**Hand-over note: visit to a mountain-rescue and bridge-inspection service**

They need an upright, cylindrical drone: two counter-rotating rotors on one axis, and a stabilised thermal and colour camera on top. Crews carry it on foot in rain and snow, and take off from ledges where a wide multi-arm drone has no room.

Targets:
- Payload: 3 kg on one battery, with camera and its mounting counted in.
- Mass ready to fly with the camera: 3.85 kg.
- Flight: 38 minutes without payload, at a mean draw of 420 W. Batteries must suit their 44.4 V chargers.
- Rotor circle at most 720 mm. Height at most 750 mm, with the camera at any angle.
- Body, rotors and camera aside, at most 125 mm across, to be held in one gloved hand.
- Packed without tools into a round bag 250 mm across and 750 mm long.
- Rotor speed at most 4,000 rpm, for noise.
- Battery and payload are changed by hand, in gloves.
- IP56, and -28 to 54 °C.
- The camera pans through 300° or more. Its line of sight runs from 25° below the horizon to straight up, clear of the rotors.

We'd build 300 a year. The aim is a works cost of €6,000 with camera and one battery, including tooling written off over three years.

We are a small drone maker with a machine shop and four assemblers. We have no room for composite lay-up.

**Design reasoning**

**What has to be lifted**

I budget 1.8 kg for the airframe, 1.4 kg for the battery and 0.65 kg for camera, mounting and bottom cap. With 3 kg of payload, 1.8 + 1.4 + 3.0 = 6.2 kg takes off.

A 650 mm rotor circle has 0.33 m². Ideal hover power is 60.8^1.5 / √(2 × 1.225 × 0.332) = 526 W. At 55% overall efficiency that is about 1 kW, or 22 A at 44.4 V.

A 720 mm circle would save a tenth of that power. But the lower blades fold down from a pin 281.5 mm above the ground, and such a blade would reach 297 mm and hang below the base. At 650 mm it reaches 262 mm and stays clear.

**A still mast through two turning rotors**

The camera sits above both rotors, so something that doesn't turn must pass through them with power and signals. Two concentric drive shafts from below would need a third, fixed tube inside them, and larger bearings. I use one fixed spine of 7075, 20 mm outside and 15 mm inside. The motors sit back to back on the ends of a ribbed drum round it, each with its rotor outside it, 83 mm apart. The wires run inside the spine.

**Direct drive**

At an estimated 3,300 rpm in loaded hover, each rotor needs about 0.85 × 950 / 2 / 346 = 1.2 N m. A frameless outrunner with a 72 x 8 mm stator gives 1.3 N m continuously and 2.5 at peak. It fits inside the 106 mm body, so no gearbox has to be sealed or greased. Wound for 110 rpm/V it could pass 4,000 rpm, so the controllers hold the limit.

Each bell runs on two 6804 bearings, 10 mm between centres. This is the tightest place in the load path. Full cyclic at top speed puts at most 2 × 1,050 N × 0.063 m × sin 9° = 21 N m on them, or 2.1 kN each. A 6804 is rated for about 2.3 kN at rest, so the margin isn't shown: it needs a bench test and, failing that, a limit on cyclic at top speed.

**Only the lower rotor steers**

Cyclic pitch on both rotors would add a second swashplate and two servos, and about 50 mm of height. One set is enough, so the upper hub has fixed pitch.

Separate grips for the lower blades would each need a thrust bearing for 1,050 N. Instead one milled yoke reaches round the spine, so that the two pulls cancel within it. It rocks ±10° on two pins. Its link lugs and those of the swashplate's turning ring have the same 33.5 mm radius, so the yoke copies the swashplate's tilt.

A servo rated at 0.2 N m on an 11 mm horn gives 18 N. At 28 mm that makes 0.51 N m, against an estimated need of under 0.5: too close to call, so the need has to be measured. Peak torque is three times the rated torque.

**Blades without a lay-up room**

The blades are moulded in PPS-GF40, which hardly takes up water. A 36 g blade with its centre 166 mm out pulls 0.036 × 419² × 0.166 = 1,050 N at 4,000 rpm. The root is weakest beside its pin bushes: about 41 mm² there, so 26 MPa. The holes' notch, heat and fatigue aren't in that, so a hot spin test must follow.

Each blade folds on a 4 mm pin. A spring holds it stowed with 45 N mm, against 0.036 × 9.81 × 103 = 36 N mm from its weight. The upper blades stop at 80° on rubber, outside the folded lower ones.

**Keeping the mast off the rotors' beat**

Two blades pass twice a turn: 133 Hz at 4,000 rpm. The two rotors cross four times a turn, about 185 Hz in light hover. The airframe's first bending frequency must lie between them.

Two sleeves clamped on the spine are therefore waisted to 21.8 mm, which takes a third off the local bending stiffness. I estimate 150 Hz. Every aircraft is tap-tested, and 147 to 160 Hz passes. At the rotors' slowest, 42 Hz, the crossings fall to 168 Hz, so vibration must be measured there too.

**Battery and hand locks**

Twelve pairs of 3 Ah cells in series give 44.4 V and 6 Ah, or 266 Wh. In one upright layer the 24 cells measure 106.4 mm across, so the battery is 110 mm where the body is 106. Two layers would suit a slimmer pack, but add some 70 mm of length and lower the bending frequency.

Screws and small catches are poor in gloves. Each module is held by a ring with 18 grips that turns 30°. Its 4° wedge lugs lock by friction and draw the faces together with an estimated 230 N. That exceeds the straight pull of a 3 kg payload at 5 g, 147 N. With the payload under the 1.4 kg battery, the battery's ring carries 216 N, too near my estimate: the clamping force has to be proved. A sideways jolt on a tall payload may part the faces for a moment, which a test must show. Loaded flight puts 12 to 13 A through each of two power plugs rated at 15 A. At 3 V a cell it is 1,070 / 36 / 2 = 15 A, which calls for larger plugs or an earlier landing.

A loose battery is dead at its connectors, so a charging lead comes in the box. Its head is a second adapter base with board and connector, under a plain lid, and locks into the ring under the battery. It ties the presence line to ground, as the core does, and the battery's key then switches it on before the charger is started. The protection module balances the cells, so two wires are enough. The other end takes the plug of the crews' chargers.

**A camera that floats**

The camera's axis stands 234.5 mm above the upper rotor, so that it can look down past the blade tips. Three hollow-shaft motors of 0.06 N m turn a nearly balanced camera; every 0.1 kg that sits 10 mm off an axis costs 0.01 N m. Open motors would be proof only against rain, so these have potted windings and encoders and sealed bearings. Each such bearing drags an estimated 0.006 N m. The tilt axis has three, and with 0.01 for imbalance that makes 0.028 N m, under half of what the motor gives. Roll and pan are still to be summed.

Four gel dampers carry mount and camera. At 12 N/mm together and about 0.6 kg, they ring up and down at √(12,000 / 0.6) / 2π = 23 Hz, under the 42 Hz of the rotors at their slowest. Sideways they are softer, and in fast flight the mount may lean on its cover; a flight test must show.

**Rain and heat**

The motor windings are varnished and run wet. The controllers lie dry between the two stator carriers, and give their heat to the drum's ribs. Six 10 mm holes in each bell draw air in, and slots at the ends of the 96 grooves let air and rain out. I estimate 85 °C at the controllers on a 54 °C day at full load. From 90 °C the autopilot limits the climb, so this needs a hot bench run. Shells, battery and camera adapter close on O-rings and breathe through membranes. The camera case is closed with sealant, also under the screws that enter it and round its leads, and breathes through a membrane on its lid.

**Tools for 300 a year**

The cost aim decides the housings. Three moulds for three plain cylinders would have to be paid off by 900 aircraft, so they are turned from polycarbonate tube instead. Moulds go to pieces whose shape earns them: blades, locks, dome, dish and covers. Intricate nylon pieces such as cell holders and servo frame are laser-sintered without tools. Highly loaded hubs are milled from 7075. The gimbal's two curved arms are investment castings. Motors, servos, bearings, sensors and autopilot are bought.

**Assembly and service**

The drum closes round the spine first. Bells, covers and hubs follow from both ends, then the housings, and two nuts at 12 N m clamp the stack. Leads are finished on the bench and threaded through plug first. The dome round the servos is in two halves held by three screws, so servos and links can be changed without opening the sealed stack.

**Check against the brief**

- **Payload, 3 kg:** to be tested. The overweight below raises take-off mass to about 6.7 kg and hover torque to almost the rated 1.3 N m. If the motors overheat at that, they need a longer stator.
- **Mass, 3.85 kg:** missed. My sum of the pieces is about 4.4 kg, and I reckon 0.1 kg more for cables. I see no cheap way to lose 0.65 kg: can the buyer accept it?
- **38 minutes at 420 W:** missed as it stands. 266 / 420 = 0.63 h leaves no reserve, and the extra mass raises the draw. Without the 0.8 kg of camera and mounting, which count as payload, 3.7 kg hovers on 36.3^1.5 / √(2 × 1.225 × 0.332) / 0.55 = 441 W, so 36 minutes to an empty pack. With them it is 591 W and 27 minutes. For 38 the pack needs over 280 Wh, or over 370 with the camera on, plus a reserve, and grows heavier: which should give way, time or mass?
- **Chargers:** met in voltage, once the charging lead is finished. Twelve pairs in series are full at 12 × 4.2 = 50.4 V, where a 44.4 V lithium-ion charger stops.
- **Rotor circle:** met, 650 mm of 720.
- **Height:** met, 661 mm of 750 at full camera roll.
- **Body:** met, 111 mm of 125 over the battery's switch.
- **Bag:** met, about 220 mm of 250 across the folded blades, and 661 of 750 long.
- **Rotor speed:** met, by the controllers' limit.
- **Changes in gloves:** missed as it stands. The rings turn by hand, which is to be tested in gloves, but they hold by friction and click detents, with no second catch. One shaken loose would drop battery or payload, so each needs a sprung catch that blocks it until a gloved thumb presses. It has to hold the ring wherever it comes tight, and fit into the 2 mm by which the grips stand out from the body, clear of the folded blades. That is still to be worked out.
- **IP56:** to be tested, for core, battery, adapter and gimbal. The drag of the gimbal's sealed bearings, 0.028 N m with imbalance by my estimate, has to be checked against 0.06 N m in frost too, when their grease is stiff.
- **-28 to 54 °C:** to be tested. The sealed battery warms strongly under load, and the autopilot may have to land early. That heating has to be worked out, and may call for a heat path to the shell. Below -20 °C the battery must start warm, as such cells are rarely rated for less.
- **Pan:** met, 340° for 300°.
- **Line of sight:** met in level hover. At 25° down it clears blades coned by 9°, whose tips lie about 31° down, but the bottom of the picture can still show them. In flight, a lean of over 31 - 25 = 6° can bring the blades into the line itself: that needs a taller post, or a question to the buyer.
- **Cost:** not costed. Turned shells, sintered nylon and bought drives serve it, but parts, hours and tooling must be priced against the €6,000.

The bending frequency has little margin at top speed. Heavy payloads must ride on dampers, and two batteries underneath are not allowed, though they would connect. So the autopilot refuses to start the rotors while two answer on the lower face's data bus. One that is switched off answers too, as the bus itself feeds that part of it.

Not yet in the model that follows:
- **Holding up release:** ring catches.
- **Beside the aircraft:** lid and cable of the charging lead, and dampers for heavy payloads.
- **Waiting for the buyer:** mass, flight time, and the view past the blades when the aircraft leans.

design.py (build123d, millimetres) builds the pieces and their assembly, and ends with product, the parts list, where each made piece names the folder of its shop programs. Its other words: bodies: what moves as one, the first standing still; joins: how the copies of a body hold; joints: a tree, each at 0 in the pose drawn; stops: copies that meet at the end of a range; loops: pins that close a linkage; followers: pushed along until they touch; springs: their two ends; cables: drawn only; order: each copy with the way it comes from, and how far; show: about six seconds of the product at work; yearly: how many are made in a year; spec: the ratings, loads, sizes and flows of such a product; drives: what moves each axis; tools: tool points with their payload; balances: it walks, flies, swims or balances. Part 1 of 5:

FILE: design.py
"""Spirit coaxial drone: core, one battery, end cap and a three-axis camera gimbal."""
import math

from build123d import *


# ---------------------------------------------------------------- the stack
BODY_D = 106
WALL = 2
ROTOR_R = 325
Z_END_LOCK, Z_MID_LOCK, Z_TOP_LOCK = 35, 150, 414  # inboard faces of the three lock rings
Z_DRUM = 323
ROTOR_OFFSET = 41.5  # from the drum's middle to each rotor plane
Z_GIMBAL = 599  # roll and tilt axes
UPPER_AZIMUTH, LOWER_AZIMUTH, CAMERA_TILT = 21, -24, 21
Z_UPPER_ROTOR, Z_LOWER_ROTOR = Z_DRUM + ROTOR_OFFSET, Z_DRUM - ROTOR_OFFSET

# ---------------------------------------------------------------- fastenings
TAP_DRILL = {2: 1.6, 2.5: 2.05, 3: 2.5, 4: 3.3}
CLEAR = {2: 2.4, 2.2: 2.5, 2.5: 2.9, 3: 3.4}
PILOT = {2.2: 1.8, 2.9: 2.4}  # for thread-forming screws in nylon
HEAD_BORE, COUNTERSINK = 5, 4.4  # for M2.5 cap heads, and for 2.2 tapping screws
LEAD_IN = 0.3
PRESS, BOND = 0.02, 0.02  # interference of a pressed ring; play for retaining compound
WRAP = 0.04  # a wrapped bush is so much larger than its H7 seat, from which it takes its bore
CORD, GLAND_H, GLAND_W = 1.5, 1.2, 2.1  # O-rings, squeezed 20%
DRAFT = 0.7  # degrees, on mouldings
BOARD_T, WIRE_HOLE = 1.6, 2.6

# ---------------------------------------------------------------- spine and motors, measured outward from the drum's middle
SPINE_D, SPINE_BORE, SPINE_PLAY = 20, 15, 0.02  # 6804 bearing seats
COLLAR_D, COLLAR_HALF = 24, 5
WINDOW_L, WINDOW_H, WINDOW_CORNER, BUSH_WALL, BUSH_SLIT = 11.6, 8.1, 3.1, 1.05, 3  # ways for the motor leads, which pass their XT30 plugs
NUT_THREAD, NUT_H, NUT_AF, THREAD_L, RELIEF_D, RELIEF_L = 19, 2.5, 22, 6, 17.6, 2  # M19 x 1, tightened to 12 N m, so that the sleeves bend with the spine
KEY_W, KEY_L, KEY_DEPTH, KEYWAY_TO = 2, 6, 1.2, 11  # DIN 6885 A 2 x 2
SPACER_D, SPACER_BORE, SPACER_L = 23.8, 20.05, 3
# The waists of hub sleeve and swash sleeve tune the airframe's first bending mode to about 150 Hz: over the blades' passing (twice a turn) at top speed,
# and under the rotors' crossing (four times a turn) in hover. Every airframe is tap-tested with battery, cap and gimbal on, and rings at 147 to 160 Hz.
WAIST_D, WAIST_LAND, WAIST_RUN = 21.8, 2, 2  # a land of full diameter at each end, and the slope from it
SPINE_GLAND = SPINE_D + 2 * GLAND_H
BEARING_OD, BEARING_W, BEARING_LIP = 32, 7, 29  # 6804
PRELOAD, BEARING_SHIM_T = 0.05, 0.2  # the outer spacer is longer by the pair's end play, and the hub clamps the outer rings through a shim

DRUM_HALF, DRUM_RIBS, RIB_DEPTH, GROOVE_W, RIB_EDGE = 14, 96, 2.2, 1.4, 0.5
DRUM_BORE, DRUM_SEAT_D, DRUM_BOSS_D, DRUM_SCREW_R, DRUM_THREAD = 97, 98.6, 6.6, 46, 7
CARRIER_SCREW_ANGLES, COVER_SCREW_ANGLES = (30, 150, 270), (90, 210, 330)
DRUM_VENT_W, DRUM_VENT_DEPTH = 1.5, 5  # a slot at each end of every groove lets out the motors' cooling air, and the rain
DOWNPIPE_D, DOWNPIPE_ANGLES, CROSS_DRAIN_D = 4, (60, 120, 240, 300), 3  # empty the upper motor's well through the drum, and the stator's seat into the well
CARRIER_IN, CARRIER_OUT, CARRIER_HUB_D, CARRIER_BORE = 9.5, 11.5, 27, 40
PAD_T, ESC_D, ESC_BORE, ESC_SCREW_R = 0.5, 84, 30, 22
PHASE_R, PHASE_ANGLES, PHASE_HOLE, MOTOR_WIRE = 31, (90, 0, -90), 4.5, 3  # for 16 AWG silicone wire
ESC_PADS, ESC_PLUG = [(-22.5, -4.2), (-22.5, 4.2)], (-37, 0)  # plus, minus and throttle
STATOR_D, STATOR_BORE, STATOR_STEP_D, STATOR_FROM, STATOR_L, STATOR_TEETH, COIL_END = 72, 48, 52, 15, 8, 24, 2.5
MAGNET_D, MAGNET_BORE, MAGNET_L = 77.5, 72.8, 10
BELL_D, BELL_FROM, BELL_TO = 80, 13, 28
BELL_PLATE, BELL_HUB_D, BELL_POCKET_D, BELL_BOSS_D, BELL_SEAT = 1.8, 37, 75, 48, 33
BELL_SCREW_R, BELL_SCREW_ANGLES = 20, (35, 145, 215, 325)
BELL_VENTS, BELL_VENT_R, BELL_VENT_D = 6, 31, 10  # the cooling air's way in
BEARING_AT = (CARRIER_OUT + SPACER_L, CARRIER_OUT + 2 * SPACER_L + BEARING_W)
STACK_END = BEARING_AT[1] + BEARING_W
COVER_WALL, COVER_SEAT = 1.5, 16.5
COVER_CURVE = [(53, 14), (52.9, 15), (52.2, 16.6), (50, 18.9), (46, 20.8), (41, 21.8)]

# ---------------------------------------------------------------- hubs, forks and blades, measured from the rotor plane
HUB_SEAT = BELL_SEAT - ROTOR_OFFSET
HUB_SPIGOT_D, HUB_BORE, HUB_FLANGE = 31.95, 25, 7
HUB_SPIGOT_L = BELL_SEAT - STACK_END - PRELOAD - BEARING_SHIM_T
UPPER_HUB_D, UPPER_HUB_HOLLOW = 48, 31
HUB_DRAIN_D = 5
UMBRELLA_D, UMBRELLA_GAP, UMBRELLA_RIM, UMBRELLA_H = 35, 0.8, 0.6, 4.5  # the neck's flare sheds what runs off the dish onto the turning hub
LOWER_HUB_X, LOWER_HUB_Y, LOWER_HUB_CORNER, LOWER_HUB_TOP = 22.9, 17.5, 8, 5
FOLD_R, FOLD_PIN_D, FOLD_BUSH_D, FOLD_BUSH_L = 63, 4, 5.5, 3
UPPER_FOLD, LOWER_FOLD = 80, 90  # folded, the upper blades hang outside the circle of the lower forks and blades
UPPER_FREE = 100  # the upper stops are rubber: a hand presses the blades onto the body at 92 degrees, and the forks leave them free this far
BUFFER_SIZE, BUFFER_NOSE = (11, 14, 3), 4.2
FLAP_ANGLE = 14  # the heels meet the fork so far above level; coning and full cyclic take 9
ARM_TOP, ARM_BOTTOM, ARM_HALF, ARM_WAIST = 6, -7.5, 7, 42
FORK_HALF, FORK_GAP, FORK_FROM, FORK_BACK, FORK_END, FORK_CORNER = 10, 15, 48, 50.5, 68.5, 2.2
ARM_SLOT_W, ARM_SLOT_FROM, ARM_SLOT_TO = 8, 26, 47  # lightens the upper arms
YOKE_HALF_T, YOKE_SIDE, YOKE_SHOULDER = 4, 25.5, 20
YOKE_OPEN_X, YOKE_OPEN_Y, YOKE_OPEN_CORNER = 24, 19.2, 9
FEATHER_PIN_D, FEATHER_PIN_SEAT, FEATHER_PIN_L, FEATHER_SCREW_X = 5.98, 6, 20, 19.5  # hardened 6 f7 pins, through the hub's wall; retaining compound and a set screw lock each
FEATHER_BUSH_D, FEATHER_BUSH_L, FEATHER_FLANGE_D, FEATHER_FLANGE_T, BUSH_PLAY = 8, 8, 12, 1, 0.04  # ISO 3547 bushes in 8 H7: 0 to 0.08 of play on the pins
ROOT_R, ROOT_HALF, ROOT_SLOT, ROOT_HEEL, ROOT_FLAT, ROOT_NOSE, ROOT_EDGE, NECK_T, NECK_FROM = 6, 7.3, 8, 10, 5, 17, 1.5, 6, 7
BLADE_CAMBER = 0.03
# radius, trailing edge, leading edge, pitch angle, thickness, thickness of the edges; 250 mm geometric pitch
BLADE_ROWS = [(77, -5.9, 5.9, 0, 5.4, 3.6), (86, -7.2, 7, 6, 5.4, 3.2), (98, -13.5, 10.5, 14, 5.2, 1.6), (112, -22.5, 14, 18, 4.9, 0.8), (128, -27.5, 16.5, 17.3, 4.7, 0.8),
              (150, -28.3, 17, 14.9, 4.4, 0.8), (180, -26, 15.8, 12.5, 4, 0.8), (215, -22.8, 13.6, 10.5, 3.5, 0.8), (250, -19.2, 11.6, 9, 2.9, 0.8),
              (282, -15.8, 9.7, 8, 2.4, 0.8), (308, -12.8, 7.8, 7.4, 1.8, 0.8), (ROTOR_R, -10.5, 4, 7, 1.4, 0.8)]
# The fold springs press a stowed blade with 45 N mm or more, against the 37 of its weight, and an open one with 85.
SPRING_WIRE, SPRING_R, SPRING_TURNS, SPRING_PITCH, SPRING_LEG, SPRING_TAIL, SPRING_FREE = 0.9, 5.8, 7, 0.94, 11, 10, 205
ARBOR_D, ARBOR_BORE, ARBOR_L = 10, 4.2, 7.5  # keeps a spring's coil centred on its pin

# ---------------------------------------------------------------- swashplate and servos
LINK_L, LINK_T, LINK_EYE_D, LINK_BORE, LINK_SHANK, LINK_PIVOT_W = 26, 4, 9.6, 7, 4.5, 7
LINK_WASHER_D, LINK_WASHER_T = 8, 0.8  # DIN 9021 M2.5, wider than the eye's bore, so that no link can come off
PITCH_R, LUG_T, LUG_END, LUG_ROOT = 33.5, 5, 3.5, 2.1
Z_SWASH = Z_LOWER_ROTOR - LINK_L
BALL_D, BALL_W, RACE_D, RACE_W = 29, 16, 35, 12  # 20 x 35 x 16 pivoting bearing, in an H7 seat
SWASH_SHIM_T = 0.5  # chosen from 0.1 to 1 so that both pitch links go on freely
CLIP_D, CLIP_BORE, CLIP_T, CLIP_SLOT, CLIP_EDGE = 36.3, 31.7, 1.2, 1.3, 1.5  # bore snap ring SB 35
SWASH_BORE, SWASH_OD, SWASH_W = 40, 50, 6  # 6708
TURNING_D, TURNING_LIP_D, TURNING_HALF = 53.6, 47.5, 4.2
FIXED_D, FIXED_LIP_D, FIXED_DROP, FIXED_LUG_H, SERVO_LINK_R = 42.5, 32, 12, 6.4, 28
SERVO_AZIMUTH, HORN_L, HORN_T, SERVO_SETBACK = -45, 11, 4.5, 9
SERVO_L, SERVO_W, SERVO_H, SERVO_AXIS, SERVO_EAR, SERVO_EAR_AT, SERVO_EAR_T, SERVO_HOLE = 23, 12, 27.5, 6, 4.5, 4, 3, 2.3
Z_SERVO = Z_SWASH - FIXED_DROP - LINK_L

# ---------------------------------------------------------------- bulkheads and housings
STANDOFF_R, LONG_STANDOFF, SHORT_STANDOFF, TOP_STANDOFF = 41, 30, 18, 20
Z_POWER_BOARD = Z_MID_LOCK + LONG_STANDOFF
Z_LOWER_WEB = Z_POWER_BOARD + BOARD_T + SHORT_STANDOFF
WEB_T, PILOT_D, PILOT_H, BULKHEAD_POCKET_D, BULKHEAD_HUB_D = 2, 101.9, 2, 96, 27
# Both webs thicken toward the spine. They flex in the airframe's first bending mode, and the sleeves' waists are sized to suit them.
TERRACES, CONE_D, CONE_H = [(44, 7), (64, 5)], 56, 6  # diameter and thickness on the lower web; the cone under the upper one
Z_UPPER_WEB = Z_TOP_LOCK - TOP_STANDOFF - WEB_T
SEALED_PILOT, HOUSING_SEAL_BORE, HOUSING_SEAL_CORD, HOUSING_GROOVE_D, HOUSING_GROOVE_W = 5, 98, 2, 98.9, 2.65
BAND_SLOTS, SLOT_DEPTH = 84, 1.8
LOWER_BAND_H, LOWER_SLOT_W, UPPER_BAND_FROM, UPPER_BAND_H, UPPER_SLOT_W = 7, 2.5, 2.5, 3.5, 2
LOWER_BULKHEAD_H = WEB_T + LOWER_BAND_H + PILOT_H
UPPER_BULKHEAD_H = UPPER_BAND_FROM + UPPER_BAND_H + SEALED_PILOT
LOWER_SKIRT, LOWER_SEAL_AT, UPPER_SEAL_AT = WEB_T - SEALED_PILOT, WEB_T - SEALED_PILOT / 2, UPPER_BULKHEAD_H - SEALED_PILOT / 2
UPPER_BULKHEAD_HUB, DRAIN_SLOTS, DRAIN_DEPTH = 10, (0, 21, 36, 47, 62, 83), 7
VENT_R, VENT_ANGLES, VENT_HOLE, VENT_D = 36, (90, 180, 270), 12, 18  # the sealed stack and its barometers breathe here, over the dish
LIGHT_ANGLES, LENS_W, LENS_H, LENS_T, LIGHT_SEAT_R, LIGHT_BLOCK, LIGHT_Z = (240, 300), 22, 11, 2.4, 46, 3, 4.7
GROMMET_AT, GROMMET_HOLE, GROMMET_D, ROUND_LEAD = (0, -39), 10, 13, 2.4  # slit; the hole passes the plugs
GROMMET_LEADS = [(2.2, -1.4), (-2.2, -1.4), (0, 2.5)]  # of both servos and the lights
LIGHT_SIZE, LIGHT_PAD, CORE = (8, 16, 1.5), 6.5, 0.9  # a light's board, the place of its pads, and the wires on them
Z_DOME = Z_LOWER_WEB + WEB_T + LOWER_BAND_H
DOME_CURVE = [(53, 0), (52.6, 19), (51.4, 38), (49.6, 48), (47, 53.8), (44.3, 56.7), (42, 58)]
DOME_SCREW_ANGLES, DOME_SCREW_Z, DOME_SCREW_R = (-15, 195, 90), 11.5, 52.8
DOME_SEAM, DOME_LIFT = 0.1, 4.5  # the dome is in a back half and a front one, which is lifted over the lenses and drawn off
DOME_LAP, TONGUE_T, TONGUE_FROM = 3, 1.4, 20  # the back half's tongues lie inside the front half's edges
RECESS_L, RECESS_W, RECESS_DEPTH, RECESS_DRAFT = 16, 4.6, 0.7, 20  # the oblong seats of the dome's screws
SCALLOP_R, SCALLOP_D, SCALLOP_ANGLES = 43.5, 6, (37, 143, 217, 323)
FRAME_BASE_T, FRAME_POST_W, FRAME_SCREW_R, FRAME_NOTCH_X = 7.7, 6, 44.5, 31
Z_DISH = Z_UPPER_WEB + UPPER_BAND_FROM
DISH_CURVE = [(12.2, -17.5), (30, -16), (41, -14.2), (47, -12.2), (51, -9.2), (52.7, -5), (53, 0)]
DISH_SCREW_R, DISH_SCREW_ANGLES, DISH_CUP_D = 43, (60, 120, 240, 300), 8.2
DISH_THREAD, DISH_DRILL = 6.8, 8  # blind, to keep water out
SHELL_LIP_D, SHELL_LIP_L, SHELL_GROOVE_W, SPIGOT_D = 93, 4, 2, 92.7
MARK_Z, MARK_D, MARK_DEPTH = 5.5, 2, 0.6  # a dimple over the battery's lock shows where its ring is open
SHELL_GLAND = SPIGOT_D + 2 * GLAND_H
LOWER_SHELL_L = Z_LOWER_WEB + WEB_T - Z_MID_LOCK
UPPER_SHELL_L = Z_TOP_LOCK - Z_DISH - UPPER_BAND_H
HUB_SLEEVE_L = Z_DRUM - STACK_END - SWASH_SHIM_T - Z_SWASH - BALL_W / 2
SWASH_SLEEVE_L = Z_SWASH - BALL_W / 2 - Z_LOWER_WEB - LOWER_BULKHEAD_H
UPPER_SLEEVE_L = Z_UPPER_WEB - UPPER_BULKHEAD_HUB - Z_DRUM - STACK_END
SPINE_FROM, SPINE_TO = Z_LOWER_WEB - NUT_H - 1 - Z_DRUM, Z_UPPER_WEB + WEB_T + NUT_H + 1 - Z_DRUM
KEYS_AT = (Z_LOWER_WEB - Z_DRUM + KEY_L / 2 + 0.05, -COLLAR_HALF - 3.4, COLLAR_HALF + 3.4, SPINE_TO - THREAD_L - 3.6)
POWER_BOARD_D, AUTOPILOT_W, AUTOPILOT_H, AUTOPILOT_HOLES = 92, 38, 20, 30
POWER_IN = {1: [(25.5, 21), (-32.5, 21)], -1: [(32.5, 21), (-25.5, 21)]}  # the battery's plus and minus leads
POWER_TOP = {1: [(-8.4, 15), (2.8, 15)], -1: [(-2.8, 15), (8.4, 15)]}  # the upper module face's plus and minus leads, a pair for each of its two plugs
POWER_OUT = {"upper motor": (-14.5, 39.5), "lower motor": (14.5, 39.5)}
XT_L, XT_W, XT_H, XT_MOUTH, XT_PITCH, XT_PIN, XT_HOLE = 20.3, 10.2, 5.2, 18.5, 5, 1.6, 1.9  # an XT30PW-F with its mate
XT_LUG_AT, XT_LUG_SPAN, XT_LUG_PIN, XT_LUG_HOLE = 5, 11, 0.8, 1  # its two retention pins
POWER_PLUGS = {"servo 1": (17.8, -28), "servo 2": (-17.8, -28), "upper motor": (-16.5, 0), "lower motor": (16.5, 0), "loom": (0, -16), "autopilot": (0, -37.5), "lights": (25, -18.5)}
RADIO_X, RADIO_SIZE, MODULE_HOLES = 29, (26, 34, 7), 20
ANTENNA_ANGLES, ANTENNA_ARC, ANTENNA_H, Z_ANTENNA = (270, 90), 50, 6, 157  # front and back in the lower shell, 12 and more from all metal

# ---------------------------------------------------------------- module locks, measured outward from the ring's inboard face
RING_H, RING_D, GRIP_D, GRIPS = 17, 107.7, 110.3, 18
RING_PLAY, JOURNAL_D, FLANGE_D, LIP_TO, FLANGE_T, SOCKET_FACE, LUG_TO = 0.25, 99, 103.6, 2.9, 2.5, 10, 14
# The lugs are self-locking wedges from end to end. They draw the plug's face onto the socket's within OVERTURN of the ring's drawn place, whatever
# the pieces' scatter; 6 N m from two hands then clamp the faces with 230 N, and it takes 4 N m to loosen them.
LUGS, LUG_ARC, LOCK_TURN, OVERTURN, STOP_ARC, RAMP = 4, 24, 30, 6, 5, 4  # degrees
STOP_AT, SHUT_OFF = LUG_ARC / 2 + 1.5, 4  # degrees
SOCKET_BORE, FLOOR_T, PLUG_FLOOR, PLUG_NOSE, PLUG_BORE = 89, 2.5, 7.5, 3, 94
LOCK_KEY_W, LOCK_KEY_ANGLES = 6, (75, 180, 300)  # unevenly spaced; they are entered 3 mm before the connectors meet
SEAL_D, SEAL_W, SEAL_H, SEAL_GROOVE_W, SEAL_GROOVE_H = 94, 2.5, 4, 2.5, 2.8  # the sponge ring is squeezed 30%, with 60 N
DETENT_ANGLES, CLICKS = (30, 130, 210, 310), (-4, -2, 0, 2, 4)  # each row of notches lies under a grip, and holds the ring wherever it comes tight
DETENT_Z, PLUNGER_D, PLUNGER_L, PLUNGER_BALL, PLUNGER_STROKE = 5.3, 3, 4, 2, 0.7
PLUNGER_R = FLANGE_D / 2 + 0.15
PLUG_FACE, PLUG_SHOULDER = SOCKET_FACE, RING_H + 0.3
INTERFACE_L, INTERFACE_W, INTERFACE_HOLES, BOARD_LIFT = 68, 46, (29.5, 18.5), 2
INTERFACE_PADS, INTERFACE_PLUG_X = [(-12, 16), (12, 16)], 30.5  # plus; minus is their mirror image
INTERFACE_POWER, SERVICE_PLUG_Y, FUSED_PLUG_X = (3, 16), -12, -11
CONNECTOR_L, CONNECTOR_W, CONNECTOR_H, CONNECTOR_MATE = 56, 12, 9, 4  # 240 ways
POTTING_W, POTTING_H = 1, 2.4  # polyurethane shuts the window round each connector
FACE_VENT, FACE_VENT_HOLE, FACE_VENT_D = (-14, 32), 4, 10  # each sealed module breathes through its faces
CONNECTOR_SPARE = 0.6  # the halves stay so far short of bottoming, and the lock's faces are its stop
PLUG_BOARD = PLUG_FLOOR + FLOOR_T + BOARD_LIFT + CONNECTOR_SPARE
SOCKET_WALL, SOCKET_ROOF, SOCKET_RIBS, SPIGOT_L, CAP_SEAT = 1.7, 6, 12, 4, 4.5
CAP_TOP, CAP_RIM_R, CAP_FLAT_R, CAP_CROWN, CAP_CORNER = 35, 52.8, 8, 3.9, 5

# ---------------------------------------------------------------- battery
BATTERY_D, BATTERY_TAPER = 110, 6
BATTERY_BORE, LID_COLLAR, LID_WALL, LID_SEAL_AT = 107, 9.5, 3, 7.2
BATTERY_SEAT_D, BATTERY_FLARE, LID_BOSS, FORK_PRONG, FORK_REACH = 103, 9, 6, 3, 5
CUSHION_H, CUSHION_GAP = 2, 1.5  # sponge ring between lid and pack
BATTERY_L = Z_MID_LOCK - PLUG_SHOULDER - Z_END_LOCK
LID_SCREWS, LID_SCREW_DROP = 5, 4.4
LID_RIB_H, LID_RIB_W = 1, 4  # behind each screw hole, which lies on the wet side of the O-ring and must stay blind
CELL_D, CELL_L, CELL_BUTTON_H, STRAP_L, STRAP_W, STRAP_T = 18.4, 65, 1.2, 28, 7, 0.3  # 18650
NEST_D, NEST_WALL, INSULATOR_D, INSULATOR_BORE, INSULATOR_T = 18.7, 0.9, 18, 9, 0.2  # the nests take cells up to 18.6, and keep them apart
HOLDER_D, HOLDER_FLOOR, HOLDER_GRIP, HOLDER_LEG, WELD_WINDOW = 106.6, 1.6, 6, 11, 9
OUTER_CELLS = [(44, a + half) for half in (0, 180) for a in (59.3, 90.4, 115.2, 140.1, 164.9, 189.7, 214.5)]
INNER_CELLS = [(26.2, 23.7), (25.2, 340.7), (25.1, 296.6), (27.6, 254.9), (9.45, 236.1), (26.2, 203.7), (25.2, 160.7), (25.1, 116.6), (9.45, 56.1), (27.6, 74.9)]
FIRST_CELL, POLE_D, POLE_H, POLE_FLOOR = 11, 5, 3, 0.5  # where the circuit begins; the pack's terminals
TAP_OFFSET, TAP_HOLE = 2.6, 2  # ways for the sense leads, over the edge of each strap
PASS_R, PASS_ANGLES, PASS_D = 34.3, (48, 228), 8  # ways for the through wires
Z_CELLS = Z_END_LOCK + HOLDER_LEG + HOLDER_FLOOR + 2 * STRAP_T
Z_CELL_TOP = Z_CELLS + CELL_L
Z_HOLDER = Z_CELL_TOP + 2 * STRAP_T
GUARD_SIZE, GUARD_HOLES, GUARD_LIFT = (64, 36, 5), 56, 4  # protection module
POWER_KEY_ANGLE, Z_POWER_KEY, POWER_KEY_ARC, POWER_KEY_H, POWER_KEY_T, TAIL_HOLE = 90, 119.4, 14, 12, 0.8, 2  # at the back of the battery

# ---------------------------------------------------------------- camera adapter and gimbal
Z_SEAM, ADAPTER_H = 447, 34
ADAPTER_CURVE = [(52.9, 0), (52.5, 8), (51.6, 17), (50, 25), (47.5, 30), (43, 32.3)]
PLINTH_X, PLINTH_Y, PLINTH_FRONT, PLINTH_SIDE, PLINTH_CORNER, PLINTH_EDGE = 32.5, 48.6, 22.5, 36, 6, 2
LATCH_WINDOW_W, LATCH_WINDOW_H, LATCH_WINDOW_Z, BUTTON_W, BUTTON_H, BUTTON_Y = 17.5, 14, 21, 13, 5, -49.5
WINDOW_BEVEL, WINDOW_LEAN, BUTTON_T = 1, 13, 5
LATCH_Z, LATCH_T, LATCH_W, LATCH_TRAVEL, LATCH_STEM, LATCH_BORE = 20.6, 3, 38, 2.5, 10, 31.2
TENON_W, TENON_FROM, TENON_TO = 4, -33, -39  # the end of the stem, bonded into the button's fork
LATCH_PLATE_T, LATCH_PLATE_SIZE, LATCH_PLATE_CORNER, LATCH_SCREWS = 2.4, (44, 60), 14, (11, 25.5)
# Latch, contacts and gimbal float on four gel dampers, which ring at 30 Hz and less, under the rotors' 42. The dome stands SWAY clear of them, and is their stop.
DAMPER_D, DAMPER_H, DAMPER_R, DAMPER_THREAD, DAMPER_EAR, DAMPER_WELL, SWAY = 10, 15, 38, 4.5, 2.5, 6.5, 2
DECK_T, DECK_D, DECK_SCREW_R, DECK_SCREW_ANGLES = 2, 101.2, 43, (70, 110, 250, 290)  # the dry room's roof, on which the dampers stand
SCUPPER_W, SCUPPER_H, SCUPPER_ANGLES = 6, 4.5, (50, 90, 130)  # drain the deck at the back
DECK_SLOT, DECK_SLOT_Y, DECK_COLLAR, DECK_LEADS, DECK_LEAD_D = (17, 4.5), 33, 2, (-6, -2, 2, 6), 1.3  # the leads' potted way through the deck
CONTACT_D, CONTACT_H, CONTACT_SPIGOT, CONTACT_SEAT = 20, 5, 12, 23  # the gimbal's blind-mating contacts
CONTACT_KEY_W, SOCKET_KEY_TO, PLUG_KEY_TO, PLUG_KEY_H = 3, 9.5, 12.4, 2.5  # a key clocks each half to the post's flat
CONTACT_PINS_D, CONTACT_GIVE = 16, 0.5  # the sprung pins let the post sink so far once its nut is slack, which frees the latch
CUP_DRAIN_D = 4  # empties the contacts' cup onto the deck
RECEIVER_SIZE, RECEIVER_X, RECEIVER_TOP = (20, 20, 8), -37, 23.5  # under the nylon roof, with the sky above it and the battery's current far below
DECK_LIP_D, DECK_LIP_L, DECK_CORD, DECK_GROOVE_D, DECK_GROOVE_W = 101.8, 6, 2, 98.8, 2.65
LATCH_SPRING_D, LATCH_SPRING_L, LATCH_SPRING_WIRE = 3, 8, 0.4
ADAPTER_SCREW_R, ADAPTER_SCREW_ANGLES = 39.5, (20, 160, 200, 340)
CONTROLLER_SIZE, CONTROLLER_HOLES, CONTROLLER_Z = (24, 66, 5), 58, 22
POST_D, POST_H, PAN_CAP_H = 34, 44.4, 7.7
CLAMP_D, CLAMP_H, CLAMP_AF, CLAMP_FLATS, CLAMP_FLATS_H = 37, 24, 35, 8, 9  # the collar is a nut: it bears on the mount, and draws the post up against the latch
CLAMP_THREAD, CLAMP_PITCH, POST_THREAD, POST_RELIEF_D, POST_SHOULDER = 32, 1, (13, 22.5), 30.6, 25  # M32 x 1
POST_PLUG_D, POST_PLUG_L, POST_TIP_D, POST_GROOVE_D, POST_BORE, POST_HOLE, POST_FLAT, POST_WEEP = 29.9, 18, 25, 26, 21, 8, 13.6, 1.5
MOTOR_D, MOTOR_H, MOTOR_HOLE, MOTOR_SCREW_R, MOTOR_SCREW_ANGLES, MOTOR_WEB = 28, 15, 5, 8, (30, 150, 270), 2.2
CAN_D, CAN_BORE, CAN_GAP, CAP_T = 34.4, 30, 0.4, 1.5
MOTOR_HEAD_BORE, ROLL_DISC_T, CASTING_STOCK = 4.5, 8.4, 0.5
DUCT_D, YOKE_WAY_W, YOKE_WAY_Z = 4, 3, 1  # the leads lie in a groove along the back of each arm, bedded flush in black silicone
FOOT_HOLE, FOOT_BUSH_BORE, YOKE_BUSH_BORE, LEAD_BUSH_L = 5, 4.2, 2.5, 2.5  # nylon lines the holes where the leads leave each arm
PAN, ROLL, TILT, OVERRUN = 170, 45, 90, 2  # the controller's travel each way; the stops stand just beyond it
LUG_D, LUG_H, LUG_PLAY, LUG_ANGLE, RAIN_LIP, PAN_LUG_ARC, ROLL_LUG_ARC = 32, 2.6, 0.3, 270, 1.2, 8, 12  # a lug on a motor can's rim runs in a groove of the next link
TILT_STOP_ANGLE, TILT_STOP_H, PORT_D, PEG_D, PEG_R = 150, 1.6, 4, 3, 7.4  # a screw stands out of one of the camera's driver ports, and meets two pegs of the yoke
PIVOT_D, PIVOT_OD, PIVOT_W, PIVOT_FLANGE_D, PIVOT_FLANGE_T, PIVOT_RING_D, SHIM_T = 4, 9, 4, 10.3, 1, 5.6, 1  # F684
Z_POST = Z_SEAM + ADAPTER_H
Z_PAN = Z_POST + POST_H + CAN_GAP
PAN_ARM_W, ROLL_FACE, ROLL_END, ARM_BLEND_R, ARM_BLEND_FROM, ARM_BLEND_TO = 15.5, 46.6, 69, 10, 54.5, 66.5
GIMBAL_YOKE_H, YOKE_LEFT, TILT_FACE, TILT_END, PIVOT_BOSS_D = 16, -54, 55.4, 69, 18
CASE_W, CASE_H, CASE_X, CASE_FRONT, CASE_BACK, CASE_CORNER, CASE_EDGE = 83, 50, -3, -31, 18, 9, 2
CASE_PIVOT_WALL, CASE_POCKET_CORNER, CASE_SCREWS, LID_T, LID_RIM = 4, 14, (37.05, 20.55), 2.4, 1.2
CASE_LEFT, CASE_RIGHT = CASE_X - CASE_W / 2, CASE_X + CASE_W / 2
THERMAL_X, HOOD_D, HOOD_L, HOOD_SPIGOT, THERMAL_WINDOW = -18.5, 42, 6, 30, 26
COLOUR_X, BEZEL_D, BEZEL_L, BEZEL_SPIGOT, COLOUR_WINDOW = 21, 20.5, 1.8, 16, 12
SENSOR_W, SENSOR_HOLES, VIDEO_X = 25, 16, 1.5
CAMERA_VENT = (THERMAL_X, -17.2)  # the sealed case breathes here, below the thermal sensor


# ================================================================ sketches and places
def polar(r, angle):
    return (r * math.cos(math.radians(angle)), r * math.sin(math.radians(angle)))


def ring_of(r, angles):
    return [polar(r, a) for a in angles]


def on(z, points):
    return [(x, y, z) for x, y in points]


def radial(angle, r, z):
    """A plane at radius r that looks outward."""
    return Plane((*polar(r, angle), z), x_dir=(0, 0, 1), z_dir=(*polar(1, angle), 0))


def broken(steps):
    """(diameter, z) steps of a turned face; a third number chamfers that corner, a leading or trailing one against the end face."""
    out = []
    for k, (d, z, *edge) in enumerate(steps):
        if not edge:
            out.append((d, z))
            continue
        size = edge[0]
        for way in (-1, 1):
            if 0 <= k + way < len(steps):
                to_d, to_z = steps[k + way][:2]
                run = math.hypot((to_d - d) / 2, to_z - z)
                out.append((d + (to_d - d) * abs(size) / run, z + (to_z - z) * abs(size) / run))
            else:
                out.append((d - 2 * size, z))
    return out


def turned(outside, inside=None):
    """Half section of a turned piece from its outside and its bore, both listed upward. In a bore, end chamfers are negative."""
    inside = inside or [(0, outside[0][1]), (0, outside[-1][1])]
    with BuildSketch(Plane.XZ) as section:
        Polygon(*[(d / 2, z) for d, z in broken(outside) + broken(inside)[::-1]], align=None)
    return section.sketch


def lean(height):
    """What draft takes off a diameter over that height."""
    return 2 * height * math.tan(math.radians(DRAFT))


def tube(d, bore, z0, z1):
    return turned([(d, z0), (d, z1)], [(bore, z0), (bore, z1)])


def inset(curve, by):
    """A curve of (r, z) moved to its left."""
    out = []
    for k, (r, z) in enumerate(curve):
        a, b = curve[max(k - 1, 0)], curve[min(k + 1, len(curve) - 1)]
        run = math.dist(a, b)
        out.append((r - by * (b[1] - a[1]) / run, z + by * (b[0] - a[0]) / run))
    return out


def lining(curve, wall):
    """The inside of a shell: level with the outside at its rim, and upright under it at its mouth."""
    inner = inset(curve, wall)
    for k in (0, -1):
        rim = curve[k][0] == max(r for r, _ in curve)
        inner[k] = (curve[k][0] - wall, curve[k][1]) if rim else (curve[k][0], curve[k][1] + math.copysign(wall * 1.1, inner[k][1] - curve[k][1]))
    return inner


def shell_section(curve, wall):
    inner = lining(curve, wall)
    with BuildSketch(Plane.XZ) as section:
        with BuildLine():
            Spline(*curve)
            Line(curve[-1], inner[-1])
            Spline(*inner[::-1])
            Line(inner[0], curve[0])
        make_face()
    return section.sketch


def filled_section(curve):
    """All that lies between a curve and the axis."""
    with BuildSketch(Plane.XZ) as section:
        with BuildLine():
            Spline(*curve)
            Polyline(curve[-1], (0, curve[-1][1]), (0, curve[0][1]), curve[0])
        make_face()
    return section.sketch


def sectors(inner_d, outer_d, z, count, start, arc):
    """Ring sectors, evenly spaced."""
    with BuildSketch(Plane.XY.offset(z)) as lugs:
        for k in range(count):
            a = start + 360 * k / count
            with BuildLine():
                inner = CenterArc((0, 0), inner_d / 2, a, arc)
                outer = CenterArc((0, 0), outer_d / 2, a, arc)
                Line(inner @ 0, outer @ 0)
                Line(inner @ 1, outer @ 1)
            make_face()
    return lugs.sketch


def discs(plane, points, d):
    with BuildSketch(plane) as circles:
        with Locations(*points):
            Circle(d / 2)
    return circles.sketch


def level(z):
    return Plane.XY.offset(z)


UP = (Align.CENTER, Align.CENTER, Align.MIN)
DOWN = (Align.CENTER, Align.CENTER, Align.MAX)
CUT = Mode.SUBTRACT
FLIP = Rot(0, 180, 0)
DIAGONALS = (45, 135, 225, 315)
STANDOFFS = ring_of(STANDOFF_R, DIAGONALS)
BELL_SCREWS = ring_of(BELL_SCREW_R, BELL_SCREW_ANGLES)
ESC_SCREWS = ring_of(ESC_SCREW_R, DIAGONALS)
PHASES = ring_of(PHASE_R, PHASE_ANGLES)
DOWNPIPES = ring_of(DRUM_SCREW_R, DOWNPIPE_ANGLES)
BELL_VENT_HOLES = ring_of(BELL_VENT_R, [360 * k / BELL_VENTS for k in range(BELL_VENTS)])
GROOVE_ANGLES = [360 * k / DRUM_RIBS for k in range(DRUM_RIBS)]
MOTOR_SCREWS = ring_of(MOTOR_SCREW_R, MOTOR_SCREW_ANGLES)
DISH_SCREWS = ring_of(DISH_SCREW_R, DISH_SCREW_ANGLES)
FRAME_SCREWS = ring_of(FRAME_SCREW_R, DOME_SCREW_ANGLES)
ADAPTER_SCREWS = ring_of(ADAPTER_SCREW_R, ADAPTER_SCREW_ANGLES)
DAMPERS, DECK_SCREWS = ring_of(DAMPER_R, DIAGONALS), ring_of(DECK_SCREW_R, DECK_SCREW_ANGLES)
MODULE_SCREWS = [(RADIO_X, y * MODULE_HOLES / 2) for y in (-1, 1)]
VENTS = ring_of(VENT_R, VENT_ANGLES)
INTERFACE_SCREWS = [(s * INTERFACE_HOLES[0], s * INTERFACE_HOLES[1]) for s in (1, -1)]
INTERFACE_RESTS = INTERFACE_SCREWS + [(-x, y) for x, y in INTERFACE_SCREWS]
AUTOPILOT_SCREWS = [(x * AUTOPILOT_HOLES / 2, y * AUTOPILOT_HOLES / 2) for x in (-1, 1) for y in (-1, 1)]
LATCH_PLATE_SCREWS = [(x * LATCH_SCREWS[0], y * LATCH_SCREWS[1]) for x in (-1, 1) for y in (-1, 1)]
LID_CORNERS = [(CASE_X + x * CASE_SCREWS[0], z * CASE_SCREWS[1]) for x in (-1, 1) for z in (-1, 1)]
SENSOR_SCREWS = [(x, z * SENSOR_HOLES / 2) for x in (THERMAL_X, COLOUR_X, VIDEO_X) for z in (-1, 1)]
LID_SCREW_ANGLES = [270 + 360 * k / LID_SCREWS for k in range(LID_SCREWS)]
CELLS = [polar(r, a) for r, a in OUTER_CELLS[FIRST_CELL:] + INNER_CELLS + OUTER_CELLS[:FIRST_CELL]]  # in the order of the circuit, from plus to minus
STRAPS = [((x0 + x1) / 2, (y0 + y1) / 2) for (x0, y0), (x1, y1) in zip(CELLS, CELLS[1:])]
# Twelve pairs in series: a strap at each end joins the two cells of a pair, and a link, with its sense lead, joins each pair to the next.
PAIRS, SENSED = range(0, len(STRAPS), 2), range(1, len(STRAPS), 2)
POLE_STRAPS = (PAIRS[0], PAIRS[-1])
PACK_POLES = [STRAPS[k] for k in POLE_STRAPS]
THERMISTOR_AT = polar(3, INNER_CELLS[4][1] - 90)  # between the two middle cells


def beside_strap(k, by):
    """In the gap between the two cells of strap k, on the side of the axis."""
    middle = Vector(STRAPS[k])
    side = (middle - Vector(CELLS[k])).cross(Vector(0, 0, 1)).normalized()
    return tuple(middle - side * math.copysign(by, side.dot(middle)))[:2]


def keyway(z):
    with BuildSketch(level(z)) as slot:
        Rectangle(KEY_W, KEYWAY_TO, align=(Align.CENTER, Align.MIN))
    return slot.sketch

# ================================================================ spine, drum and motors
SPINE_OUT = [(NUT_THREAD, SPINE_FROM, 0.7), (NUT_THREAD, SPINE_FROM + THREAD_L - RELIEF_L), (RELIEF_D, SPINE_FROM + THREAD_L - RELIEF_L), (RELIEF_D, SPINE_FROM + THREAD_L),
             (SPINE_D - SPINE_PLAY, SPINE_FROM + THREAD_L, 0.5), (SPINE_D - SPINE_PLAY, -COLLAR_HALF), (COLLAR_D, -COLLAR_HALF), (COLLAR_D, COLLAR_HALF),
             (SPINE_D - SPINE_PLAY, COLLAR_HALF), (SPINE_D - SPINE_PLAY, SPINE_TO - THREAD_L, 0.5), (RELIEF_D, SPINE_TO - THREAD_L),
             (RELIEF_D, SPINE_TO - THREAD_L + RELIEF_L), (NUT_THREAD, SPINE_TO - THREAD_L + RELIEF_L), (NUT_THREAD, SPINE_TO, 0.7)]
SPINE_IN = [(SPINE_BORE, SPINE_FROM, -0.5), (SPINE_BORE, SPINE_TO, -0.5)]


def spine_window():
    with BuildSketch(Plane.YZ) as window:
        RectangleRounded(WINDOW_L, WINDOW_H, WINDOW_CORNER)
    return window.sketch


def key_seats():
    """The lowest runs out through the thread, so that its key slides in from the end; the nut shuts it in."""
    ends = [(SPINE_FROM - KEY_W if z == KEYS_AT[0] else z - KEY_L / 2, z + KEY_L / 2) for z in KEYS_AT]
    with BuildSketch(Plane.XZ.offset(KEY_DEPTH - SPINE_D / 2)) as seats:
        for low, high in ends:
            with Locations((0, (low + high) / 2)):
                SlotOverall(high - low, KEY_W, rotation=90)
    return seats.sketch


def make_spine():
    with BuildPart() as spine:
        revolve(turned(SPINE_OUT, SPINE_IN), Axis.Z)
        extrude(spine_window(), COLLAR_D, both=True, mode=CUT)
        extrude(key_seats(), -KEY_W, mode=CUT)
    return spine.part


def make_lead_bush():
    """Lines a window of the spine. It is slit, and goes over the leads once their plugs are through."""
    length, height = WINDOW_L - 0.15, WINDOW_H - 0.15
    with BuildPart() as bush:
        with BuildSketch(level(SPINE_BORE / 2 - 0.4)):
            RectangleRounded(length, height, WINDOW_CORNER)
        extrude(amount=(COLLAR_D - SPINE_BORE) / 2 + 0.4)
        with BuildSketch(level(COLLAR_D / 2)):
            RectangleRounded(length + 1.4, height + 1.4, WINDOW_CORNER + 0.7)
        extrude(amount=1)
        with BuildSketch():
            RectangleRounded(length - 2 * BUSH_WALL, height - 2 * BUSH_WALL, WINDOW_CORNER - BUSH_WALL)
        extrude(amount=COLLAR_D, mode=CUT)
        fillet(bush.faces().sort_by(Axis.Z)[-1].inner_wires()[0].edges(), 0.6)
        Box(BUSH_SLIT, height, COLLAR_D, align=(Align.CENTER, Align.MIN, Align.MIN), mode=CUT)
    return bush.part


def sleeve_steps(d, bore, length):
    return [(d, 0), (d, length)], [(bore, 0, -LEAD_IN), (bore, length, -LEAD_IN)]


def waisted_steps(length):
    end = [(SPACER_D, 0), (SPACER_D, WAIST_LAND), (WAIST_D, WAIST_LAND + WAIST_RUN)]
    return end + [(d, length - z) for d, z in end[::-1]], sleeve_steps(SPACER_D, SPACER_BORE, length)[1]


def make_sleeve(outside, inside):
    with BuildPart() as sleeve:
        revolve(turned(outside, inside), Axis.Z)
    return sleeve.part


def make_inner_spacer():
    return make_sleeve(*sleeve_steps(SPACER_D, SPACER_BORE, SPACER_L))


def make_hub_sleeve():
    return make_sleeve(*waisted_steps(HUB_SLEEVE_L))


def make_swash_sleeve():
    return make_sleeve(*waisted_steps(SWASH_SLEEVE_L))


UMBRELLA_AT = ROTOR_OFFSET + ARM_TOP + UMBRELLA_GAP - STACK_END
UPPER_SLEEVE = ([(SPACER_D, 0), (SPACER_D, UMBRELLA_AT), (UMBRELLA_D, UMBRELLA_AT), (UMBRELLA_D, UMBRELLA_AT + UMBRELLA_RIM), (SPACER_D, UMBRELLA_AT + UMBRELLA_H), (SPACER_D, UPPER_SLEEVE_L)],
                sleeve_steps(SPACER_D, SPACER_BORE, UPPER_SLEEVE_L)[1])


def make_upper_sleeve():
    with BuildPart() as sleeve:
        revolve(turned(*UPPER_SLEEVE), Axis.Z)
    return sleeve.part


OUTER_SPACER = [(BEARING_OD - 0.1, 0, LEAD_IN), (BEARING_OD - 0.1, SPACER_L + PRELOAD, LEAD_IN)], [(BEARING_LIP, 0), (BEARING_LIP, SPACER_L + PRELOAD)]


def make_outer_spacer():
    with BuildPart() as spacer:
        revolve(turned(*OUTER_SPACER), Axis.Z)
    return spacer.part


def drum_profile():
    """The extruded section: cooling ribs outside; inside, six screw ports and the bosses of the downpipes."""
    tip, root = BODY_D / 2, BODY_D / 2 - RIB_DEPTH
    rib = [(root, -GROOVE_W / 2 + 0.2), (root, GROOVE_W / 2 - 0.2), (tip - RIB_EDGE, GROOVE_W / 2), (tip, GROOVE_W / 2 + RIB_EDGE)]
    rib = [(r, -y) for r, y in rib[:1:-1]] + rib
    with BuildSketch() as profile:
        Polygon(*[polar(r, a + math.degrees(y / r)) for a in GROOVE_ANGLES for r, y in rib], align=None)
        Circle(DRUM_BORE / 2, mode=CUT)
        with Locations(*[Rot(0, 0, a) * Pos(DRUM_SCREW_R, 0) for a in CARRIER_SCREW_ANGLES + COVER_SCREW_ANGLES + DOWNPIPE_ANGLES]):
            Circle(DRUM_BOSS_D / 2)
            Rectangle(DRUM_BOSS_D / 2, DRUM_BOSS_D, align=(Align.MIN, Align.CENTER))
    return profile.sketch


def make_drum():
    ports = ring_of(DRUM_SCREW_R, CARRIER_SCREW_ANGLES + COVER_SCREW_ANGLES)
    with BuildPart() as drum:
        extrude(drum_profile(), DRUM_HALF, both=True)
        extrude(discs(Plane.XY, ports, TAP_DRILL[2.5]), DRUM_HALF, both=True, mode=CUT)
        for side in (1, -1):
            extrude(discs(level(side * CARRIER_IN), [(0, 0)], DRUM_SEAT_D), side * DRUM_HALF, mode=CUT)
            extrude(discs(level(side * CARRIER_IN), ports, 2.5), -side * DRUM_THREAD, mode=CUT)
            extrude(band_slots(side * CARRIER_OUT, GROOVE_ANGLES, DRUM_VENT_W, DRUM_VENT_DEPTH), side * DRUM_HALF, mode=CUT)
        extrude(discs(Plane.XY, DOWNPIPES, DOWNPIPE_D), DRUM_HALF, both=True, mode=CUT)
    return drum.part


CARRIER_OUTSIDE = [(CARRIER_HUB_D, COLLAR_HALF), (CARRIER_HUB_D, CARRIER_IN),
                   (DRUM_SEAT_D - 0.1, CARRIER_IN, LEAD_IN), (DRUM_SEAT_D - 0.1, CARRIER_OUT), (STATOR_STEP_D, CARRIER_OUT), (STATOR_STEP_D, STATOR_FROM),
                   (STATOR_BORE - 0.05, STATOR_FROM), (STATOR_BORE - 0.05, STATOR_FROM + STATOR_L, 0.5)]
CARRIER_INSIDE = [(SPINE_D, COLLAR_HALF, -0.5), (SPINE_D, CARRIER_OUT, LEAD_IN), (CARRIER_BORE, CARRIER_OUT), (CARRIER_BORE, STATOR_FROM + STATOR_L)]
ESC_THREAD, ESC_DRILL, SOLDER_RELIEF = 4.8, 6.4, 1.5
CROSS_DRAINS = [radial(a, STATOR_STEP_D / 2, CARRIER_OUT + CROSS_DRAIN_D / 2 + 0.1) for a in (0, 180)]


def make_stator_carrier():
    with BuildPart() as carrier:
        revolve(turned(CARRIER_OUTSIDE, CARRIER_INSIDE), Axis.Z)
        extrude(keyway(0), STATOR_FROM, mode=CUT)
        extrude(discs(Plane.XY, ring_of(DRUM_SCREW_R, CARRIER_SCREW_ANGLES + COVER_SCREW_ANGLES), CLEAR[2.5]), STATOR_FROM, mode=CUT)
        extrude(discs(Plane.XY, PHASES, PHASE_HOLE), STATOR_FROM, mode=CUT)
        extrude(discs(Plane.XY, DOWNPIPES, DOWNPIPE_D), STATOR_FROM, mode=CUT)
        for drain in CROSS_DRAINS:
            extrude(discs(drain, [(0, 0)], CROSS_DRAIN_D), (CARRIER_BORE - STATOR_STEP_D) / 2 - 1, mode=CUT)
        extrude(discs(level(CARRIER_IN), ESC_PADS, PHASE_HOLE), SOLDER_RELIEF, mode=CUT)
        extrude(discs(level(CARRIER_IN), ESC_SCREWS, 2), ESC_THREAD, mode=CUT)
        extrude(discs(level(CARRIER_IN), ESC_SCREWS, TAP_DRILL[2]), ESC_DRILL, mode=CUT)
    return carrier.part


def make_thermal_pad():
    with BuildPart() as pad:
        with BuildSketch():
            Circle(ESC_D / 2)
            Circle(ESC_BORE / 2, mode=CUT)
            with Locations(*ESC_SCREWS):
                Circle(CLEAR[2] / 2, mode=CUT)
            with Locations(*PHASES, *ESC_PADS):
                Circle(PHASE_HOLE / 2, mode=CUT)
        extrude(amount=PAD_T)
    return pad.part


def make_speed_controller():
    with BuildPart() as board:
        with BuildSketch():
            Circle(ESC_D / 2)
            Circle(ESC_BORE / 2, mode=CUT)
            with Locations(*ESC_SCREWS):
                Circle(1.1, mode=CUT)
            with Locations(*PHASES, *ESC_PADS):
                Circle(WIRE_HOLE / 2, mode=CUT)
        extrude(amount=BOARD_T)
    return board.part


BELL_OUT = [(BELL_D, BELL_FROM), (BELL_D, BELL_TO, 0.8), (BELL_BOSS_D, BELL_TO), (BELL_BOSS_D, BELL_SEAT, 1.5)]
BELL_IN = [(BEARING_LIP, BELL_FROM), (BEARING_LIP, BEARING_AT[0]), (BEARING_OD - PRESS, BEARING_AT[0]), (BEARING_OD - PRESS, BELL_SEAT, -0.4)]
MAGNET_FROM = STATOR_FROM + (STATOR_L - MAGNET_L) / 2


def make_bell():
    with BuildPart() as bell:
        revolve(turned(BELL_OUT, BELL_IN), Axis.Z)
        revolve(tube(BELL_POCKET_D, BELL_HUB_D, BELL_FROM, BELL_TO - BELL_PLATE), Axis.Z, mode=CUT)
        revolve(tube(MAGNET_D + 0.06, BELL_HUB_D, BELL_FROM, MAGNET_FROM + MAGNET_L), Axis.Z, mode=CUT)
        extrude(discs(level(BELL_TO - BELL_PLATE), BELL_SCREWS, 2.5), BELL_SEAT, mode=CUT)
        extrude(discs(level(BELL_TO), BELL_VENT_HOLES, BELL_VENT_D), -BELL_PLATE, mode=CUT)
    return bell.part


def make_drum_cover():
    screws = ring_of(DRUM_SCREW_R, COVER_SCREW_ANGLES)
    with BuildPart() as cover:
        extrude(discs(level(COVER_SEAT - COVER_WALL), screws, HEAD_BORE + 2.4), 8, taper=-1)
        revolve(filled_section(lining(COVER_CURVE, COVER_WALL / 2)), Axis.Z, mode=Mode.INTERSECT)
        revolve(shell_section(COVER_CURVE, COVER_WALL), Axis.Z)
        extrude(discs(level(CARRIER_OUT), screws, HEAD_BORE), COVER_SEAT - COVER_WALL - CARRIER_OUT, taper=-1)
        extrude(discs(level(COVER_SEAT), screws, HEAD_BORE), 8, taper=-1, mode=CUT)
        extrude(discs(level(CARRIER_OUT), screws, CLEAR[2.5]), 8, mode=CUT)
    return cover.part


# ================================================================ hubs and blades
def fork_pockets(z):
    """Room for both blade roots above the floors of the forks."""
    with BuildSketch(level(z)) as pockets:
        with PolarLocations(FORK_BACK + 15, 2):
            RectangleRounded(30, FORK_GAP, FORK_CORNER)
    return pockets.sketch


def fork_mouths(z, fold):
    """The open floor through which the roots swing down; its edge stops them at the angle fold."""
    with BuildSketch(level(z)) as mouths:
        with PolarLocations(FOLD_R - ROOT_R * math.tan(math.radians(fold / 2)) + 10, 2):
            RectangleRounded(20, FORK_GAP, ROOT_EDGE)
    return mouths.sketch


def arm_plan(z, inboard):
    quarter = [(FORK_END, FORK_HALF), (FORK_FROM, FORK_HALF), (ARM_WAIST, ARM_HALF), *inboard]
    half = quarter + [(-x, y) for x, y in quarter[::-1]]
    with BuildSketch(level(z)) as plan:
        Polygon(*half, *[(-x, -y) for x, y in half], align=None)
        fillet([v for v in plan.vertices() if abs(v.X) < FORK_END - 1], 6)
        fillet([v for v in plan.vertices() if abs(v.X) > FORK_END - 1], 1.5)
    return plan.sketch


def fold_holes():
    return discs(Plane.XZ, [(FOLD_R, 0), (-FOLD_R, 0)], FOLD_PIN_D)


HUB_SPIGOT = [(HUB_SPIGOT_D, HUB_SEAT - HUB_SPIGOT_L, LEAD_IN), (HUB_SPIGOT_D, HUB_SEAT)], [(BEARING_LIP, HUB_SEAT - HUB_SPIGOT_L), (BEARING_LIP, HUB_SEAT)]


def upper_hub_plan():
    with BuildSketch(level(ARM_BOTTOM)) as plan:
        add(arm_plan(0, []))
        Circle(UPPER_HUB_D / 2)
        fillet([v for v in plan.vertices() if abs(v.X) < UPPER_HUB_D / 2 and abs(abs(v.Y) - ARM_HALF) < 0.01], 10)
    return plan.sketch


def arm_slots():
    with BuildSketch() as slots:
        with PolarLocations((ARM_SLOT_FROM + ARM_SLOT_TO) / 2, 2):
            SlotOverall(ARM_SLOT_TO - ARM_SLOT_FROM, ARM_SLOT_W)
    return slots.sketch


HUB_DRAINS = [radial(a, UPPER_HUB_D / 2, HUB_SEAT + WALL + HUB_DRAIN_D / 2 + 0.1) for a in (90, 270)]


def make_upper_hub():
    with BuildPart() as hub:
        extrude(upper_hub_plan(), ARM_TOP - ARM_BOTTOM)
        revolve(turned([(UPPER_HUB_D, HUB_SEAT), (UPPER_HUB_D, ARM_BOTTOM)]), Axis.Z)
        revolve(turned(*HUB_SPIGOT), Axis.Z)
        Cylinder(HUB_BORE / 2, 30, mode=CUT)
        extrude(discs(level(HUB_SEAT + WALL), [(0, 0)], UPPER_HUB_HOLLOW), 20, mode=CUT)
        extrude(discs(level(HUB_SEAT), BELL_SCREWS, CLEAR[2.5]), 20, mode=CUT)
        extrude(discs(level(HUB_SEAT + HUB_FLANGE), BELL_SCREWS, HEAD_BORE), 20, mode=CUT)
        extrude(arm_slots(), 10, both=True, mode=CUT)
        extrude(fork_pockets(-ROOT_R), 20, mode=CUT)
        extrude(fork_mouths(-ROOT_R, UPPER_FREE), -5, mode=CUT)
        extrude(fold_holes(), 2 * FORK_HALF, both=True, mode=CUT)
        for drain in HUB_DRAINS:
            extrude(discs(drain, [(0, 0)], HUB_DRAIN_D), (HUB_BORE - UPPER_HUB_D) / 2, mode=CUT)
    return hub.part


def make_fold_buffer():
    """Bonded under an upper fork; its nose stands out under the open floor."""
    with BuildPart() as buffer:
        with BuildSketch():
            RectangleRounded(*BUFFER_SIZE[:2], 1, align=(Align.MAX, Align.CENTER))
        extrude(amount=BUFFER_SIZE[2])
    return buffer.part


def lower_hub_plan():
    with BuildSketch(level(HUB_SEAT)) as plan:
        RectangleRounded(2 * LOWER_HUB_X, 2 * LOWER_HUB_Y, LOWER_HUB_CORNER)
        Circle(HUB_BORE / 2, mode=CUT)
    return plan.sketch


def make_lower_hub():
    with BuildPart() as hub:
        extrude(lower_hub_plan(), LOWER_HUB_TOP - HUB_SEAT)
        revolve(turned(*HUB_SPIGOT), Axis.Z)
        extrude(discs(level(HUB_SEAT), BELL_SCREWS, CLEAR[2.5]), 20, mode=CUT)
        extrude(discs(level(HUB_SEAT + HUB_FLANGE), BELL_SCREWS, HEAD_BORE), 20, mode=CUT)
        extrude(discs(Plane.YZ, [(0, 0)], FEATHER_PIN_SEAT), LOWER_HUB_X, both=True, mode=CUT)
        extrude(discs(level(HUB_SEAT), [(side * FEATHER_SCREW_X, 0) for side in (1, -1)], 3), -HUB_SEAT, mode=CUT)
    return hub.part


def lugs(z, root, reach, angles=(90, 270)):
    """Radial lugs for the links, beside the plane in which each link swings."""
    with BuildSketch(level(z)) as plan:
        for a in angles:
            with Locations(Rot(0, 0, a) * Pos((root + reach + LUG_END) / 2, -(LINK_PIVOT_W + LUG_T) / 2)):
                Rectangle(reach + LUG_END - root, LUG_T)
    return plan.sketch


def lug_pivot(angle, reach, z):
    """The middle of a link's eye; its z points away from the lug."""
    return Plane((*polar(reach, angle), z), x_dir=(0, 0, 1), z_dir=(*polar(1, angle + 90), 0))


def lug_roots(plan, radius_from, radius_to):
    return [v for v in plan.vertices() if radius_from < math.hypot(v.X, v.Y) < radius_to and LINK_PIVOT_W / 2 - 0.1 < min(abs(v.X), abs(v.Y)) < LINK_PIVOT_W / 2 + LUG_T + 0.1]


def yoke_plan():
    with BuildSketch(level(ARM_BOTTOM)) as plan:
        add(arm_plan(0, [(YOKE_SHOULDER, YOKE_SIDE)]))
        add(lugs(0, YOKE_SIDE - 1, PITCH_R))
        fillet(lug_roots(plan, YOKE_SIDE, YOKE_SIDE + 2), LUG_ROOT)
    return plan.sketch


def yoke_opening():
    with BuildSketch() as opening:
        RectangleRounded(2 * YOKE_OPEN_X, 2 * YOKE_OPEN_Y, YOKE_OPEN_CORNER)
    return opening.sketch


def yoke_waist(z):
    """Where the yoke is thinned to clear the motor as it rocks."""
    with BuildSketch(level(z)) as waist:
        Rectangle(2 * LOWER_HUB_X, 2 * PITCH_R + 30)
    return waist.sketch
